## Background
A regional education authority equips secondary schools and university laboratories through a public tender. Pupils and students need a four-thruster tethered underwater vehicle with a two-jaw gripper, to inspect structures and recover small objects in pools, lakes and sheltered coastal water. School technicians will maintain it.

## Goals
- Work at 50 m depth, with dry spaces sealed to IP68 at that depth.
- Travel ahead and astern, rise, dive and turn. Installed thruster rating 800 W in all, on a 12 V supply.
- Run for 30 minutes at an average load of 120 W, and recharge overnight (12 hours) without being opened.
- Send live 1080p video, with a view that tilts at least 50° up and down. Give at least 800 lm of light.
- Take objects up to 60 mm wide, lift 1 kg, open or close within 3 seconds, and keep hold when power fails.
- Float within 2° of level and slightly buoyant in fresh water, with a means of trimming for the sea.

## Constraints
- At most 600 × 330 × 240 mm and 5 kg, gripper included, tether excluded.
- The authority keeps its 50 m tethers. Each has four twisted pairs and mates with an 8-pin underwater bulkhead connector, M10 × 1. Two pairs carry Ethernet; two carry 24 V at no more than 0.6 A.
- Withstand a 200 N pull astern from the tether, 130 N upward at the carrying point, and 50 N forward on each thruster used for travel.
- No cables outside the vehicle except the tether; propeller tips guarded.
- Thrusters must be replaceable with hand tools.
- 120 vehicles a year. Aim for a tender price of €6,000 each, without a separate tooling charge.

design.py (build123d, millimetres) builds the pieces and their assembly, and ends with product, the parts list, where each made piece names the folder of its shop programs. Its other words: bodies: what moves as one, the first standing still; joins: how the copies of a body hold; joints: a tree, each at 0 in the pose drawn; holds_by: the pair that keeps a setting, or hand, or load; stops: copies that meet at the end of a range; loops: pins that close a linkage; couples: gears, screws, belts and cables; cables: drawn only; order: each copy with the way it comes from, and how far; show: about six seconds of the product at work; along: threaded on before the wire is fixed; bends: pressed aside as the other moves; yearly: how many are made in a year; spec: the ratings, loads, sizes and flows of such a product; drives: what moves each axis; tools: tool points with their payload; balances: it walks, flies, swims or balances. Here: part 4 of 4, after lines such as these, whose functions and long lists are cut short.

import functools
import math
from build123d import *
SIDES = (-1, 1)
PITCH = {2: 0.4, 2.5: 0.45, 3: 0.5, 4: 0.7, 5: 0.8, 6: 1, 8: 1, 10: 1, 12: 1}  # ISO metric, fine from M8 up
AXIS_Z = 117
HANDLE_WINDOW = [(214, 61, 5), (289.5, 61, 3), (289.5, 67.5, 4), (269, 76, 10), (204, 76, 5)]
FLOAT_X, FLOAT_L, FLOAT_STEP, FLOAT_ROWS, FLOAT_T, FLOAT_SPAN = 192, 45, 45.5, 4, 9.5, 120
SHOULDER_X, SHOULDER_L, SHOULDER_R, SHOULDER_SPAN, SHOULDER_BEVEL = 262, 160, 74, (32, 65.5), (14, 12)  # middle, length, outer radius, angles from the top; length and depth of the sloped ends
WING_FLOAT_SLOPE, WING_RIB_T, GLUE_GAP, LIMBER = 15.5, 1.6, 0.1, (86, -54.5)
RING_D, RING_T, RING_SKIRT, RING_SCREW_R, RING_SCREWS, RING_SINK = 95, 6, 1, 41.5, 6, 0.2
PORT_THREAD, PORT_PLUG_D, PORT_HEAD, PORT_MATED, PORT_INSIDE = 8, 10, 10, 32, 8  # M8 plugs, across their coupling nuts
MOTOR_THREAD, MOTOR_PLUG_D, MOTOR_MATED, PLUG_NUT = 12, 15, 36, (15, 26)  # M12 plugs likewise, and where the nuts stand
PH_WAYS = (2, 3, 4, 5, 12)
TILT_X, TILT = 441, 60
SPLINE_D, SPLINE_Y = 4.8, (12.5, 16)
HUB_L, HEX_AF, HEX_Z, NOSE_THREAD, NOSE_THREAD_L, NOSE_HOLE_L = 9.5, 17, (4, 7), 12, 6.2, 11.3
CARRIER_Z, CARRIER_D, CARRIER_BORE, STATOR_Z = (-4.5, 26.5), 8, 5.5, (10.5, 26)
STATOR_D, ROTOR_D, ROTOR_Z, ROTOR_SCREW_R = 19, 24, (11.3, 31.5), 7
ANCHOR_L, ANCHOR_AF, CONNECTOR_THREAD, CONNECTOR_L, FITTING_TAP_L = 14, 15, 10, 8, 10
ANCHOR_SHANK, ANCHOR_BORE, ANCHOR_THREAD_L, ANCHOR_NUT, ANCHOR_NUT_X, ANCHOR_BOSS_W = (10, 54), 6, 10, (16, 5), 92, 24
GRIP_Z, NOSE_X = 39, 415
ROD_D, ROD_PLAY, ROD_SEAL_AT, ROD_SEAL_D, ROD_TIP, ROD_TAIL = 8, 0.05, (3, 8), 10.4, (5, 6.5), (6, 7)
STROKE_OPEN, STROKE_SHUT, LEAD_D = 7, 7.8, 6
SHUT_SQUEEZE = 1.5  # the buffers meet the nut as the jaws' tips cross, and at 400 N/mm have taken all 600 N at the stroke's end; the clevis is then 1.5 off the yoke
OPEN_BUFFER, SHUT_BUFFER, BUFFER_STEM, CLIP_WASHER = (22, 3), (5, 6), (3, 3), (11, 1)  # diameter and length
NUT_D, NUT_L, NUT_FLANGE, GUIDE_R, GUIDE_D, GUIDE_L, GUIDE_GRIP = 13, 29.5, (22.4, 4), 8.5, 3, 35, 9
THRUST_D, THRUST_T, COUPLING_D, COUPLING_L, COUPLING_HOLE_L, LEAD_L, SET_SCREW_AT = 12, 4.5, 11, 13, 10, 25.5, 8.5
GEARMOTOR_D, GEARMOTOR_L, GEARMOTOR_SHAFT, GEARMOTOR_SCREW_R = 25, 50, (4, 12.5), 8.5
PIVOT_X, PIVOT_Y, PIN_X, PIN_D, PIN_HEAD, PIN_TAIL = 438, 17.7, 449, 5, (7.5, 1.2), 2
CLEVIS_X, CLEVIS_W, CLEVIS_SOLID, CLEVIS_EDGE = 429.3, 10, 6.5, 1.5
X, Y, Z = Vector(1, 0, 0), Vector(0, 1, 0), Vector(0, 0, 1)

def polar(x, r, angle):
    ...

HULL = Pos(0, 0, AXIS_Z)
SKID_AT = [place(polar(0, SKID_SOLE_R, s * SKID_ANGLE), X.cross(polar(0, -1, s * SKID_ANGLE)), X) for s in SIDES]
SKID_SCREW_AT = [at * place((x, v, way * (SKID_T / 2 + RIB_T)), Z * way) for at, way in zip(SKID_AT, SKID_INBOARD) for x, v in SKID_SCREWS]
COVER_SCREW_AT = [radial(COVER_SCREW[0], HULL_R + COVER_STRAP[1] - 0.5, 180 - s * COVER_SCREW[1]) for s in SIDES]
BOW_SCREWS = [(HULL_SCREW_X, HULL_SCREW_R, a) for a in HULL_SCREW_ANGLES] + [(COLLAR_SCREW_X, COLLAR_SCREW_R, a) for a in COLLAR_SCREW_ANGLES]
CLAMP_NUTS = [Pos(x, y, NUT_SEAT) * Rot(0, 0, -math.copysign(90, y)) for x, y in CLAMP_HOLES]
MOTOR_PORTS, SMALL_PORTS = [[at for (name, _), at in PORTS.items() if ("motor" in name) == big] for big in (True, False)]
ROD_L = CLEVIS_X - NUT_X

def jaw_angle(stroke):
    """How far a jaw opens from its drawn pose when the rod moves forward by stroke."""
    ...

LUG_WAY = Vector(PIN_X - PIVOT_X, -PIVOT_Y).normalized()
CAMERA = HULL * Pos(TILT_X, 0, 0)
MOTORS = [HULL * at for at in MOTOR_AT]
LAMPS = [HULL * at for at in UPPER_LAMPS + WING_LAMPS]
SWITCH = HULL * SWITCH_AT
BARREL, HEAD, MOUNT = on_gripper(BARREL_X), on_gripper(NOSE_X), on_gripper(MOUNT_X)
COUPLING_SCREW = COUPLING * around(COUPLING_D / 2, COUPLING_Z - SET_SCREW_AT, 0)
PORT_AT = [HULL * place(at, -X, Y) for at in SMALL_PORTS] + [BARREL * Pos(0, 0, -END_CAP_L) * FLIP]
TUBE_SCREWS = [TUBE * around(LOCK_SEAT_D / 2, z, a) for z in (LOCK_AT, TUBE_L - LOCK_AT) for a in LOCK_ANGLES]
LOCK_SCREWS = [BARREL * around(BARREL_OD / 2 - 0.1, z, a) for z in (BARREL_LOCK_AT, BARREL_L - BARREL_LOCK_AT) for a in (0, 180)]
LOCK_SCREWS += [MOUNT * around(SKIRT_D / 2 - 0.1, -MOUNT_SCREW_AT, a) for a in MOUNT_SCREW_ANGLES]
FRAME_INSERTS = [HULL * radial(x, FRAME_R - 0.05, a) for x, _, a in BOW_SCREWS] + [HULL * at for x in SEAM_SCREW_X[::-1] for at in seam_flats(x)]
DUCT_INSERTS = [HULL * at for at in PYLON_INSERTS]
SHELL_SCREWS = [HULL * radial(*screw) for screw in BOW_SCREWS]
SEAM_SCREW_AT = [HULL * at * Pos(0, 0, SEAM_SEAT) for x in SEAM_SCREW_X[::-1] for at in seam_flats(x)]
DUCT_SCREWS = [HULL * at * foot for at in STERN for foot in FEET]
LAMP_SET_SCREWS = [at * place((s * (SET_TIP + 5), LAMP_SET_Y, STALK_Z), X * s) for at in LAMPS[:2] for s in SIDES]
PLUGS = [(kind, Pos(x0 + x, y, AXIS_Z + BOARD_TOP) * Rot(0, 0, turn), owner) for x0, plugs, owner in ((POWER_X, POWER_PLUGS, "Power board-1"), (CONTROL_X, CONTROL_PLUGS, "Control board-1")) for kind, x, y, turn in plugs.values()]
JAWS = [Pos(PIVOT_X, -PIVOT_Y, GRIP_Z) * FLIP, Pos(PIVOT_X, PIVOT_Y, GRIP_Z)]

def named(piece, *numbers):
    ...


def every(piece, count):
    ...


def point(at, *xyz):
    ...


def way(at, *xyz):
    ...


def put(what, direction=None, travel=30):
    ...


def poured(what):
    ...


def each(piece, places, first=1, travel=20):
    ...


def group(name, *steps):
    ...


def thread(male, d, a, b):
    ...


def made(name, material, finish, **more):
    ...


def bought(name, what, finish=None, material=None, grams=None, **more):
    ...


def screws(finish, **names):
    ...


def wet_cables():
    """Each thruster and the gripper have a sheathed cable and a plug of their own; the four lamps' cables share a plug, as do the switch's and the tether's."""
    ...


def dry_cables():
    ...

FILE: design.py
def thruster(k):
    """Steps that build thruster k (0 to 3) aside."""
    at, n, fore, aft = MOTORS[k], k + 1, way(MOTORS[k], 0, 0, -1), way(MOTORS[k])
    motor = group(f"motor {n}", put(f"Motor carrier-{n}"), put(f"Motor bush-{2 * n - 1}", fore, 10), put(f"Stator-{n}", aft, 25), put(f"Motor bush-{2 * n}", aft, 10),
                  group(f"rotor {n}", put(f"Rotor-{n}"), put(f"Motor shaft-{n}", aft, 40), put(f"Shaft clip-{n}", way(at, -1, 0, 0), 10)), put(f"@rotor {n}", aft, 45),
                  put(f"Thrust collar-{n}", fore, 10), put(f"Collar screw-{n}", way(at, 1, 0, 0), 8))
    base, cone = (f"Stern spider-{n}", f"Stern nose-{n}") if k < 2 else (f"Wing duct-{n - 2}", f"Wing nose-{n - 2}")
    steps = [put(base), motor, put(f"@motor {n}", aft, 45), put(cone, fore, 20), put(PROPELLERS[k], aft, 35), put(named("Propeller screw", 2 * n - 1, 2 * n), aft, 40)]
    if k < 2:
        steps += [group(f"duct {n}", put(f"Stern duct-{n}"), put(named("Insert", *[len(FRAME_INSERTS) + 2 * k + j for j in (1, 2)]), Z, 10)), put(f"@duct {n}", aft, 70),
                  *each("Duct screw", DUCT_SCREWS[3 * k:3 * n], 3 * k + 1)]
    else:
        steps += [put(f"Wing cable cover-{n - 2}", fore, 20)]
    return group(f"thruster {n}", *steps)


def lamp(n):
    """The cover goes on first, so the cable is threaded, soldered and potted straight, and is never folded."""
    steps = [put(LAMP_BODIES[n - 1]), put(LAMP_COVERS[n - 1], -X, 35), put(f"LED-{n}", X, 20), poured(LAMP_POTTINGS[n - 1])]
    return group(f"lamp {n}", *steps, *[put(f"{piece}-{n}", X, 20) for piece in ("Lamp glass", "Lamp seal", "Lamp bezel")])


PROPELLERS = ["Right stern propeller-1", "Left stern propeller-1", "Right wing propeller-1", "Left wing propeller-1"]
LAMP_BODIES, LAMP_POTTINGS = [every(f"Lamp {piece}", 2) + every(f"Wing lamp {piece}", 2) for piece in ("body", "potting")]
LAMP_COVERS = ["Lamp housing-1", "Lamp housing-2", "Right lamp sleeve-1", "Left lamp sleeve-1"]
THRUSTERS = ["right stern", "left stern", "right wing", "left wing"]
ALU, STEEL = "aluminium 6061-T6", "stainless steel 316"
ORANGE, BLACK, NYLON, ANODISED = "#ff9412 paint", "black paint", "black plastic", "black anodised"
MOTOR = "flooded brushless outrunner motor 12 V 200 W, 900 rpm/V, stator 19 x 14, epoxy coated"
SERVO_UNIT = "micro servo MG90S 5 V 0.2 N m, metal gears"
GEARMOTOR = "brushed DC gear motor 25D x 50, 12 V, 20:1, 500 rpm, stall 5 A and 0.73 N m"
SWITCH_UNIT = "sealed rotary switch IP68 with 0.5 m of cable, on and off at each quarter turn, with detent, 12 V 0.1 A"
POTTING = "two-part polyurethane potting resin for underwater cable joints"
THRUST = "thrust ball bearing F6-12M, 6 x 12 x 4.5"
PLUG_NAMES = [f"{kind}-{sum(other == kind for other, _, _ in PLUGS[:k + 1])}" for k, (kind, _, _) in enumerate(PLUGS)]
PORT_THREADS = [thread(True, PORT_THREAD, 0, -PORT_INSIDE)]
TURNS = 360 / PITCH[LEAD_D]
FORE, AFT = list(X), list(-X)

ORDER = [
    put("Hull-1"),
    *[put(f"Shoulder float-{k + 1}", polar(0, 1, s * sum(SHOULDER_SPAN) / 2), 20) for k, s in enumerate(SIDES)],
    *[{"put": named("Wing float", k + 1) + named("Aft wing float", k + 1), "path": [list(polar(0, -85, s * (90 + WING_FLOAT_SLOPE))), [0, 0, 8], [220, 0, 0]]} for k, s in enumerate(SIDES)],
    *[{"put": [f"Clamp nut-{k + 1}"], "path": [way(at, 12, 0, 0), [0, 0, 25], [120, 0, 0]]} for k, at in enumerate(CLAMP_NUTS)],
    # each wing motor's plug goes through the window in its well before the thruster follows
    *[step for k in (2, 3) for step in (thruster(k), put(f"@thruster {k + 1}", -Z, 55), put(named("Ear screw", 2 * k - 3, 2 * k - 2), -Z, 20))],
    *[{"put": [f"{piece}-{k + 1}"], "path": [list(polar(0, -15, s * (FLOAT_SPAN / 2 + 0.5))), [250, 0, 0]]}
      for piece, rows in (("Cap float", 1), ("Hull float", FLOAT_ROWS)) for k, s in enumerate(SIDES * rows)],
    *[step for n in (3, 4) for step in (lamp(n), put(f"@lamp {n}", X, 40))], put(every("Lamp screw", 2), -Z, 25),
    *[step for k, at in enumerate(SKID_AT) for step in (put(f"Skid-{k + 1}", way(at, 0, -1, 0), 25), put(named("Skid screw", *range(4 * k + 1, 4 * k + 5)), way(SKID_SCREW_AT[4 * k]), 15))],
    group("stern frame", put("Stern frame-1"), *each("Insert", FRAME_INSERTS[6:], 7)), put("@stern frame", -X, 30), *each("Seam screw", SEAM_SCREW_AT[:4]),
    group("bow frame", put("Bow frame-1"), *each("Insert", FRAME_INSERTS[:6])), put("@bow frame", X, 30), *each("Shell screw", SHELL_SCREWS[:4]),
    group("bow", put("Collar-1"), *[step for k in (0, 1) for step in (lamp(k + 1), put(f"@lamp {k + 1}", way(LAMPS[k], 0, 1, 0), 20), *each("Lamp set screw", LAMP_SET_SCREWS[2 * k:2 * k + 2], 2 * k + 1, 12))]),
    put("@bow", X, 30), *each("Shell screw", SHELL_SCREWS[4:], 5),
    group("cabin",
          put("Rear cap-1"), put("Cabin seal-1", X, 20), put("Cabin seal-2", X, 20),
          put(every("Port seal", len(SMALL_PORTS)) + every("Motor port seal", 4), -X, 10),
          put(every("Motor connector", 4), -X, 20), put(["Signal connector-1", "Link connector-1", "Lamp connector-1"], -X, 20), put(["Relief valve-1", "Depth sensor-1"], -X, 20),
          group("tray", put("Tray-1"), put(every("Board standoff", 8) + every("Computer standoff", 4), -Z, 10), put(every("Motor controller", 4), Z, 15), put("Battery pad-1", -Z, 10)),
          put("@tray", X, 30), put(every("Foot screw", 3), X, 20),
          group("pack", put("Battery-1"), put("Rear cradle-1", -X, 25)), put("@pack", -Z, 40),
          group("front cradle", put("Front cradle-1"), put("Compass-1", -Z, 10)), put("@front cradle", X, 30), put(every("Tray screw", 4), Z, 20),
          *[step for name in ("Power board-1", "Control board-1") for step in (
              group(name[:-2].lower(), put(name), put([plug_name for plug_name, (_, _, owner) in zip(PLUG_NAMES, PLUGS) if owner == name], Z, 10)), put("@" + name[:-2].lower(), Z, 20))],
          put(every("Board screw", 8), Z, 20), put("Video computer-1", Z, 20), put(every("Spacer", 4), Z, 20), put("Tether interface-1", Z, 20), put(every("Computer screw", 4), Z, 25),
          put("Tube-1", X, 280), *each("Tube screw", TUBE_SCREWS[:3]),
          group("camera head", put("Front flange-1"), put("Cabin seal-3", -X, 20), put("Cabin seal-4", -X, 20),
                group("tilt", put("Camera bracket-1"), {"put": ["Servo-1", "Servo shaft-1"], "path": [[0, 17, 0], [0, 0, 30]]}, put(every("Servo screw", 2), Y, 20),
                      {"put": ["Camera cradle-1"], "path": [[0, 3.3, 0], [30, 0, 0]]}, put("Spline screw-1", Y, 15), put("Camera-1", X, 15), put(every("Camera screw", 4), X, 20), put("Servo plug-1", Z, 10)),
                put("@tilt", -X, 60), put(every("Bracket screw", 2), -X, 25),
                put("Dome seal-1", X, 30), put("Dome-1", X, 30), put("Dome ring-1", X, 45), put(every("Ring screw", RING_SCREWS), X, 20)),
          # the leads of camera and servo reach out of the tube, and are plugged in before the head goes home
          put("@camera head", X, 50), *each("Tube screw", TUBE_SCREWS[3:], 4)),
    # the four lamps' cables, threaded bare, now get their one plug; it and the plugs of the wing motors and the gripper are mated through the open stern
    put("@cabin", X, 320), put(every("Cabin screw", 4), -X, 25),
    group("stern", put("Tail-1"), put("Tail float-1", X, 130), group("switch", put(["Switch-1", "Switch shaft-1"]), put("Knob-1", -X, 20), put("Knob screw-1", Z, 15)), put("@switch", -X, 30),
          group("anchor", put("Tether anchor-1"), put("Tether seal-1", -X, 10), put("Tether connector-1", -X, 15), poured("Tether potting-1")), put("Anchor nut-1", X, 60), put("@anchor", -X, 70),
          *[step for k, s in enumerate(SIDES) for step in (thruster(k), put(f"@thruster {k + 1}", Y * s, 25), put(named("Pylon screw", 2 * k + 1, 2 * k + 2), Z, 20))]),
    # the switch's and the tether's leads, threaded bare, get their one plug; loops let the tail stand 100 off while its three plugs are mated, above all the others
    put("@stern", -X, 40), *each("Seam screw", SEAM_SCREW_AT[4:], 5),
    group("gripper",
          put(["Gearmotor-1", "Gearmotor shaft-1"]), put("Lead screw-1", X, 20), put(["Thrust shaft washer-1", "Thrust housing washer-1"], X, 40),
          put("Motor mount-1", X, 55), put(every("Gearmotor screw", 2), X, 35), put("Clip washer-1", X, 35), put("Screw clip-1", -Z, 20),
          # the coupling is locked on the shaft's flat with the lead screw pressed onto its thrust bearing, so the gearbox takes none of the grip's thrust
          *each("Coupling screw", [COUPLING_SCREW]),
          put(every("Guide pin", 2), X, 15), put(every("Shut buffer", 2), X, 30), put("Drive nut-1", X, 20), put("Rod-1", X, 15),
          group("head", put("Gripper head-1"), put("Rod seal-2", X, 15), put("Rod seal-1", X, 15), put("Open buffer-1", -X, 70), put("Barrel seal-3", -X, 70), put("Barrel seal-4", -X, 70)), put("@head", X, 105),
          *each("Lock screw", LOCK_SCREWS[4:], 5), put("Barrel-1", -X, 160), *each("Lock screw", LOCK_SCREWS[2:4], 3),
          group("end cap", put("Gripper cap-1"), put("Barrel seal-1", X, 20), put("Barrel seal-2", X, 20), put(f"Port seal-{len(PORT_AT)}", -X, 10), put("Signal connector-2", -X, 20)),
          put("@end cap", -X, 25), *each("Lock screw", LOCK_SCREWS[:2]), put("Yoke-1", X, 30), put(every("Yoke screw", 2), X, 35), put("Clevis-1", X, 15),
          put("Tongue jaw-1", (X * 2 - Y).normalized(), 40), put("Fork jaw-1", (X * 2 + Y).normalized(), 40), put(every("Jaw pin", 3), Z, 25), put(every("Pin clip", 3), -X, 9), put("Gripper clamp-1", -X, 100)),
    put("@gripper", -Z, 70), put(every("Clamp screw", 4), -Z, 45),
    # the gripper's plug is mated before its cover goes on
    put("Gripper cable cover-1", -Z, 60), *each("Cover screw", [HULL * at for at in COVER_SCREW_AT]),
]

product = {
    "name": "Four-thruster ROV with gripper",
    "yearly": 120,  # built to order for schools and laboratories
    "balances": True,
    "pieces": {
        **made("Hull", "resin", ORANGE), **made("Tail", "resin", ORANGE), **made("Shoulder float", "foam", ORANGE),
        **{k: v for name in ("Collar", "Lamp housing", "Right lamp sleeve", "Left lamp sleeve") for k, v in made(name, "PA12", BLACK).items()},
        **{k: v for name in ("Bow frame", "Stern frame", "Rear cradle", "Front cradle", "Camera bracket", "Camera cradle", "Stern spider", "Stern duct", "Wing duct", "Gripper clamp", "Wing cable cover", "Gripper cable cover",
                             *[p[:-2] for p in PROPELLERS]) for k, v in made(name, "PA12", NYLON).items()},
        **{k: v for name in ("Hull float", "Cap float", "Wing float", "Aft wing float", "Tail float") for k, v in made(name, "foam", "#d8d2b8 plastic").items()},
        **{k: v for name in ("Tube", "Front flange", "Rear cap", "Dome ring", "Lamp body", "Wing lamp body", "Lamp bezel", "Barrel", "Gripper head", "Gripper cap", "Yoke") for k, v in made(name, ALU, ANODISED).items()},
        **made("Skid", "HDPE", NYLON), **made("Dome", "acrylic", "clear"), **made("Tray", "aluminium 5052-H32", "aluminium"),
        **made("Power board", "FR4", "green plastic"), **made("Control board", "FR4", "green plastic"),
        **made("Motor carrier", ALU, ANODISED, threads=[thread(True, NOSE_THREAD, CARRIER_Z[0], HEX_Z[0] - 2)]), **made("Motor shaft", STEEL, "stainless steel"),
        **made("Stern nose", ALU, ANODISED, threads=[thread(False, NOSE_THREAD, 0, -NOSE_THREAD_L)]), **made("Wing nose", ALU, ANODISED, threads=[thread(False, NOSE_THREAD, 0, -NOSE_THREAD_L)]),
        **made("Thrust collar", STEEL, "stainless steel"),
        **made("Tether anchor", ALU, ANODISED, threads=[thread(True, ANCHOR_SHANK[0], -ANCHOR_SHANK[1], ANCHOR_THREAD_L - ANCHOR_SHANK[1])]),
        **made("Knob", ALU, "red anodised"), **made("Motor mount", ALU, "aluminium"),
        **made("Lead screw", STEEL, "stainless steel", threads=[thread(True, LEAD_D, LEAD_L, CLIP_WASHER[1] + 2)]),
        **made("Drive nut", "phosphor bronze", "bronze", threads=[thread(False, LEAD_D, 0, -NUT_L)]),
        **made("Rod", STEEL, "stainless steel", threads=[thread(True, ROD_TAIL[0], -1.5, -ROD_TAIL[1]), thread(True, ROD_TIP[0], ROD_L + 1.5, ROD_L + ROD_TIP[1])]),
        **made("Clevis", ALU, ANODISED, threads=[thread(False, ROD_TIP[0], (0, 0, 0), (CLEVIS_SOLID, 0, 0))]),
        **made("Jaw pin", STEEL, "stainless steel"), **made("Tongue jaw", ALU, "aluminium"), **made("Fork jaw", ALU, "aluminium"),
        **screws("blackened steel", Shell_screw="ISO10642 M3x8", Ring_screw="ISO10642 M3x12", Yoke_screw="ISO10642 M3x10", Duct_screw="TAPPING 2.2x6.5", Lamp_set_screw="ISO4026 M3x5", Knob_screw="ISO4026 M3x5",
                 Propeller_screw="ISO4762 M2.5x6", Skid_screw="ISO4762 M3x12", Ear_screw="TAPPING 2.9x9.5", Cover_screw="TAPPING 2.9x9.5", Pylon_screw="ISO10642 M3x8"),
        **screws("stainless steel", Seam_screw="ISO4762 M3x6", Lock_screw="ISO10642 M2.5x6", Cabin_screw="ISO4762 M3x16", Tube_screw="ISO4762 M2.5x4", Foot_screw="ISO4762 M3x8", Tray_screw="TAPPING 2.9x9.5", Board_screw="ISO4762 M3x6",
                 Computer_screw="ISO4762 M2.5x18", Bracket_screw="ISO4762 M3x16", Servo_screw="TAPPING 2.2x8", Spline_screw="ISO4762 M2x6", Camera_screw="TAPPING 2.2x6.5", Collar_screw="ISO4026 M2.5x3",
                 Lamp_screw="ISO4762 M3x12", Anchor_nut="ISO4035 M10x1", Gearmotor_screw="ISO4762 M3x30", Coupling_screw="ISO4026 M3x4", Clamp_screw="ISO4762 M4x40", Clamp_nut="ISO4032 M4",
                 Guide_pin=f"ISO2338 {GUIDE_D}x{GUIDE_L}", Pin_clip="DIN6799 3.2", Shaft_clip="DIN6799 3.2", Screw_clip="DIN6799 5",
                 Board_standoff="STANDOFF M3x6", Computer_standoff="STANDOFF M2.5x6"),
        **bought("Insert", "INSERT M3x4", "stainless steel", STEEL),
        **{name: {"bought": f"ORING {size}", "material": "rubber NBR"} for name, size in {
            "Cabin seal": "83x2", "Dome seal": "68x2", "Port seal": "8x1.5", "Motor port seal": "12x1.5", "Tether seal": "10x1.5", "Lamp seal": "17.7x1.5", "Barrel seal": "28.8x1.5", "Rod seal": "7.7x1.5"}.items()},
        # The motors' and the gripper's plugs are moulded on, and pass every way that their cables take. The lamps' and the link's are soldered and potted on once their cables are threaded.
        # No plug fits another's socket. Each connector is drawn mated, socket and plug as one
        **bought("Motor connector", "watertight bulkhead connector M12 x 1 with moulded plug and coupling nut, in four keyings, 3 pins of 2 mm, 20 A", ANODISED, ALU, 18, threads=[thread(True, MOTOR_THREAD, 0, -PORT_INSIDE)]),
        **bought("Signal connector", "watertight bulkhead connector M8 x 1 with moulded plug and coupling nut, keyed, 3 pins, 4 A", ANODISED, ALU, 7, threads=PORT_THREADS),
        **bought("Lamp connector", "watertight bulkhead connector M8 x 1 with solder plug, coupling nut and potting boot, keyed, 4 pins, 4 A", ANODISED, ALU, 7, threads=PORT_THREADS),
        **bought("Link connector", "watertight bulkhead connector M8 x 1 with solder plug, coupling nut and potting boot, keyed, 8 pins, 1.5 A", ANODISED, ALU, 7, threads=PORT_THREADS),
        **bought("Relief valve", "pressure relief valve M8 x 1, opens outward at 0.5 bar, with vacuum test port", ANODISED, ALU, 4, threads=PORT_THREADS),
        **bought("Depth sensor", "pressure sensor MS5837-30BA in a bulkhead M8 x 1, 3.3 V", "stainless steel", STEEL, 9, threads=PORT_THREADS),
        **bought("Battery", "lithium-ion battery pack 3S3P 18650, 11.1 V 7.8 Ah 75 A, with balancing protection board and two thermistors", "blue plastic", grams=440),
        **bought("Battery pad", "self-adhesive heat-conducting gap pad 150 x 30 x 2, soft", "grey rubber", "silicone", 19),
        **bought("Compass", "compass module IST8310, 14 x 14, 3.3 V", "green plastic", "FR4", 1),
        **bought("Motor controller", "reversible brushless speed controller 12 V 30 A", NYLON, grams=10),
        **bought("Video computer", "single-board video computer 65 x 30, 5 V 2 W", "green plastic", "FR4", 11),
        **bought("Tether interface", "Ethernet interface card 65 x 30, 5 V 0.7 W", "blue plastic", "FR4", 16),
        **bought("Spacer", "nylon spacer 2.7 x 5 x 10", "white plastic", "PA6"),
        **bought("XT60 plug", "connector pair XT60, keyed, 60 A", "yellow plastic", "PA6", 7), **bought("XT30 plug", "connector pair XT30, keyed, 30 A", "yellow plastic", "PA6", 2),
        **{k: v for n in PH_WAYS for k, v in bought(f"PH{n} plug", f"connector pair JST PH {n}-way, keyed", "white plastic", "PA6").items()},
        **bought("Servo plug", "wire-to-wire connector pair 3-way, keyed", NYLON, "PA6"),
        **bought("Servo", SERVO_UNIT, NYLON, grams=12.5), **bought("Servo shaft", SERVO_UNIT, "brass", grams=0.9, threads=[thread(False, 2, (0, SPLINE_Y[1], 0), (0, SPLINE_Y[1] - 5.5, 0))]),
        **bought("Camera", "camera module 1080p 0.01 lux, 32 x 32, M12 lens, 5 V 1 W", NYLON, grams=14),
        **bought("Stator", MOTOR, "#2c3a2e plastic", grams=26),
        **bought("Rotor", MOTOR, "blackened steel", grams=24, threads=[thread(False, 2.5, (0, s * ROTOR_SCREW_R, ROTOR_Z[1]), (0, s * ROTOR_SCREW_R, ROTOR_Z[1] - 3.5)) for s in SIDES]),
        **bought("Motor bush", "flanged polymer plain bearing 4 x 5.5 x 6, for use under water", "grey plastic", "PPS-GF40"),
        **bought("LED", "COB LED lamp 12 V 3 W 250 lm with driver, 16 across", "#d6d01e plastic", grams=2), **bought("Lamp glass", "toughened glass disc 18 x 2", "clear yellow", "glass"),
        **{k: v for name in ("Lamp potting", "Wing lamp potting", "Tether potting") for k, v in bought(name, POTTING, "black plastic", "resin").items()},
        **bought("Switch", SWITCH_UNIT, "stainless steel", grams=9), **bought("Switch shaft", SWITCH_UNIT, "stainless steel", grams=3),
        **bought("Tether connector", "underwater bulkhead connector, 8 pins, M10 x 1, with boot", NYLON, grams=18, threads=[thread(True, CONNECTOR_THREAD, 0, -CONNECTOR_L)]),
        **bought("Gearmotor", GEARMOTOR, "zinc steel", grams=82, threads=[thread(False, 3, (s * GEARMOTOR_SCREW_R, 0, 0), (s * GEARMOTOR_SCREW_R, 0, -6)) for s in SIDES]),
        **bought("Gearmotor shaft", GEARMOTOR, "stainless steel", grams=1.5),
        **bought("Clip washer", "sintered bronze thrust washer 6 x 11 x 1", "bronze", "sintered bronze"),
        **bought("Shut buffer", "polyurethane stem buffer 5 x 6, stem 3, 95 Shore A", "red rubber", "TPU"), **bought("Open buffer", "polyurethane buffer washer 8.5 x 22 x 3, 95 Shore A", "red rubber", "TPU"),
        **bought("Thrust housing washer", THRUST, "steel", grams=1), **bought("Thrust shaft washer", THRUST, "steel", grams=1.2),
    },
    "bodies": {
        "vehicle": ["Hull-1"],
        **{f"{name} rotor": [f"Rotor-{k + 1}", f"Motor shaft-{k + 1}", *[f"{piece}-{k + 1}" for piece in ("Shaft clip", "Thrust collar", "Collar screw")], PROPELLERS[k], *named("Propeller screw", 2 * k + 1, 2 * k + 2)] for k, name in enumerate(THRUSTERS)},
        "camera": ["Servo shaft-1", "Camera cradle-1", "Spline screw-1", "Camera-1", *every("Camera screw", 4)],
        "knob": ["Switch shaft-1", "Knob-1", "Knob screw-1"],
        "lead screw": ["Gearmotor shaft-1", "Lead screw-1", "Coupling screw-1", "Thrust shaft washer-1", "Screw clip-1"],
        "rod": ["Drive nut-1", "Rod-1", "Clevis-1", "Jaw pin-3", "Pin clip-3"],
        "right jaw": ["Tongue jaw-1"], "left jaw": ["Fork jaw-1"],
    },

    "joins": [
        # The knurled inserts are set with heat
        *[[f"Insert-{k}", "Bow frame-1" if k <= len(BOW_SCREWS) else "Stern frame-1", "press"] for k in range(1, len(FRAME_INSERTS) + 1)],
        *[[f"Insert-{len(FRAME_INSERTS) + k + 1}", f"Stern duct-{k // 2 + 1}", "press"] for k in range(len(DUCT_INSERTS))],
        *[[part, "Hull-1", "glue"] for part in every("Shoulder float", 2) + every("Hull float", 2 * FLOAT_ROWS) + every("Cap float", 2) + every("Wing float", 2) + every("Aft wing float", 2) + every("Clamp nut", 4)], ["Tail float-1", "Tail-1", "glue"],
        *[[stud, "Tray-1", "press"] for stud in every("Board standoff", 8) + every("Computer standoff", 4)],  # self-clinching: the sheet flows into their undercut
        *[[part, "Tray-1", "glue"] for part in every("Motor controller", 4) + ["Battery pad-1"]],  # the controllers on heat-conducting tape, the pad on its own backing
        *[[name, owner, "solder"] for name, (_, _, owner) in zip(PLUG_NAMES, PLUGS)],  # only the socket of each pair is soldered, and its plug pulls out
        *[join for n in range(1, 5) for join in (
            [f"Motor bush-{2 * n - 1}", f"Motor carrier-{n}", "press"], [f"Motor bush-{2 * n}", f"Motor carrier-{n}", "press"], [f"Stator-{n}", f"Motor carrier-{n}", "glue"],
            [f"Motor shaft-{n}", f"Rotor-{n}", "press"], [f"LED-{n}", LAMP_BODIES[n - 1], "glue"], [f"Lamp bezel-{n}", LAMP_BODIES[n - 1], "glue"])],
        *[[resin, body, "glue"] for resin, body in zip(LAMP_POTTINGS, LAMP_BODIES)], ["Tether potting-1", "Tether anchor-1", "glue"],
        ["Compass-1", "Front cradle-1", "glue"], ["Servo plug-1", "Camera bracket-1", "glue"], ["Open buffer-1", "Gripper head-1", "glue"],
        *[[f"Shut buffer-{k}", "Motor mount-1", "glue"] for k in (1, 2)],
        ["Switch-1", "Tail-1", "glue"],
        *[[pin, "Motor mount-1", "press"] for pin in every("Guide pin", 2)], ["Gripper clamp-1", "Barrel-1", "clamp"],
        *[[f"Wing cable cover-{k}", f"Wing duct-{k}", "press"] for k in (1, 2)],
        # Nose cones, both ends of the rod, and all screws in metal take a medium thread locker
    ],
    "joints": [
        *[{"name": name, "type": "hinge", "on": "vehicle", "moves": f"{name} rotor", "at": point(at, 0, 0, STATOR_Z[0]), "axis": way(at)} for name, at in zip(THRUSTERS, MOTORS)],
        {"name": "tilt", "type": "hinge", "on": "vehicle", "moves": "camera", "at": point(CAMERA), "axis": [0, 1, 0], "range": [-TILT, TILT]},
        {"name": "grip", "type": "hinge", "on": "vehicle", "moves": "lead screw", "at": point(MOUNT), "axis": AFT, "range": [-STROKE_SHUT * TURNS, STROKE_OPEN * TURNS]},
        {"name": "rod", "type": "slide", "on": "vehicle", "moves": "rod", "at": point(HEAD), "axis": FORE, "range": [-STROKE_SHUT, STROKE_OPEN]},
        *[{"name": name, "type": "hinge", "on": "vehicle", "moves": name, "at": point(at), "axis": way(at), "range": [round(jaw_angle(-STROKE_SHUT) - 0.05, 1), round(jaw_angle(STROKE_OPEN) + 0.05, 1)]} for name, at in zip(("right jaw", "left jaw"), JAWS)],
        {"name": "power", "type": "hinge", "on": "vehicle", "moves": "knob", "at": point(SWITCH), "axis": AFT, "holds_by": ["Switch-1", "Switch shaft-1"]},
    ],
    "stops": [{"joint": "rod", "at": STROKE_OPEN, "between": ["Drive nut-1", "Open buffer-1"]}, {"joint": "rod", "at": SHUT_SQUEEZE - STROKE_SHUT, "between": ["Drive nut-1", "Shut buffer-1"]}],
    "bends": [[buffer, "Drive nut-1"] for buffer in every("Shut buffer", 2)],
    "couples": [{"follows": "rod", "drive": "grip", "ratio": 1 / TURNS, "between": ["Drive nut-1", "Lead screw-1"]}],
    "loops": [{"type": "slot", "between": [name, "rod"], "at": [PIN_X, 0, GRIP_Z], "axis": [0, 0, 1], "along": way(at, *LUG_WAY)} for name, at in zip(("right jaw", "left jaw"), JAWS)],
    "drives": [
        *[{"joint": name, "by": [f"Stator-{k + 1}", f"Rotor-{k + 1}"], "rated": 0.1, "peak": 0.18, "speed": 45000} for k, name in enumerate(THRUSTERS)],
        {"joint": "tilt", "by": ["Servo-1", "Servo shaft-1"], "rated": 0.07, "peak": 0.2, "speed": 400},
        {"joint": "grip", "by": ["Gearmotor-1", "Gearmotor shaft-1"], "rated": 0.15, "peak": 0.57, "speed": 2700},
    ],
    "tools": [{"on": "Tongue jaw-1", "at": [PIVOT_X + 50, 0, GRIP_Z], "payload_kg": 1}],
    # 11.1 V for the thrusters: battery with its protection board, XT60, shunt, 40 A blade fuse (soldered in, with no holder to heat) and MOSFET switch on the power board, which the red knob opens.
    #   Four 30 A motor controllers (XT30) feed the stators, 17 A each at most, through M12 connectors and three-core cables; they run sensorless, and no axis has a brake.
    #   The control board reads the shunt and the battery's thermistor, and throttles the four to 40 A for 10 s, 30 A for longer, and less above 50 C.
    # 11.1 V for the rest, 6.5 A: an 8 A fuse and a MOSFET of its own on the same knob, so that video and link outlast the thrusters' fuse.
    #   Each switch has its own gate, pulled up to its own source: a blown fuse never turns a rail on, and the 8 A fuse takes the thrusters off with it. This rail feeds
    #   the collar's and the wings' pair of lamps, 0.5 A each, through a dimmer, a self-resetting fuse for each pair, and one 4-pin connector;
    #   the gripper's gearmotor (XT30, 3-pin connectors) through a 6 A bridge that limits and reports its current. It shuts at 3.3 A (0.45 N m, 600 N) and opens at 4 A (0.57 N m),
    #   well over the 0.32 N m that frees the screw; once the screw runs, the opening limit falls to 1.7 A, and the nut leaves the open end at 4 A too, so it sticks at neither.
    #   No position is sensed: the buffers take a stall from full speed, the control board cuts the motor 0.1 s later, and the screw then holds the grip.
    # 5 V, 2 A: converter on the power board, through the 12-way lead to the control board; from there to the tilt servo, and to the video computer and its camera.
    #   The computer's plug has five ways, one of them empty, so it and the 4-way plugs of the 3.3 V sensors can't change places.
    # 3.3 V, 0.2 A: regulator on the control board, for its microcontroller and inertial sensor, the compass and the depth sensor.
    # The control board signals each motor controller over its own lead. The tether ends at its connector: two pairs carry Ethernet to the interface card,
    #   and two pairs bring 24 V, 0.6 A from ashore to the charger on the power board: 1 A to 12.55 V, ended by a timer, and stopped by the battery's second thermistor.
    #   The 8-pin link connector takes them into the cabin: four pins for Ethernet, two for the 24 V, and two for the knob's switch.
    # The shell floods; the cabin, the gripper's barrel and the lamps stay dry. The backs of the lamps and of the tether's connector are potted.
    "cables": wet_cables() + dry_cables(),
    "order": ORDER,
    "show": [
        {"move": {"tilt": -50, "right wing": 1440, "left wing": -1440}, "seconds": 1.2},
        {"light": True, "seconds": 0.4},
        {"move": {"right stern": -1800, "left stern": 1800, "tilt": 50, "grip": STROKE_OPEN * TURNS}, "seconds": 1.6},
        {"move": {"grip": -STROKE_SHUT * TURNS}, "seconds": 2},
        {"move": {"right stern": 0, "left stern": 0, "right wing": 0, "left wing": 0, "tilt": 0}, "seconds": 1.4},
    ],
    # The watts are the four thrusters' ratings together; the control board shares 40 A among them
    "spec": {"grams": 4500, "size": [None, 290, 210], "volts": 12, "watts": 800, "ip": 68,
             "work": [{"drive": "grip", "by": "motor", "out": "rod", "travel": STROKE_OPEN + STROKE_SHUT, "newtons": 600, "rated": 450}],
             "loads": [{"on": "Tether anchor-1", "newtons": 200, "way": AFT}, {"on": "Hull-1", "newtons": 130, "way": list(Z), "at": [240, 0, AXIS_Z + HANDLE_WINDOW[-1][1]]},
                       *[{"on": duct, "newtons": 50, "way": FORE} for duct in every("Stern duct", 2)]]},
}
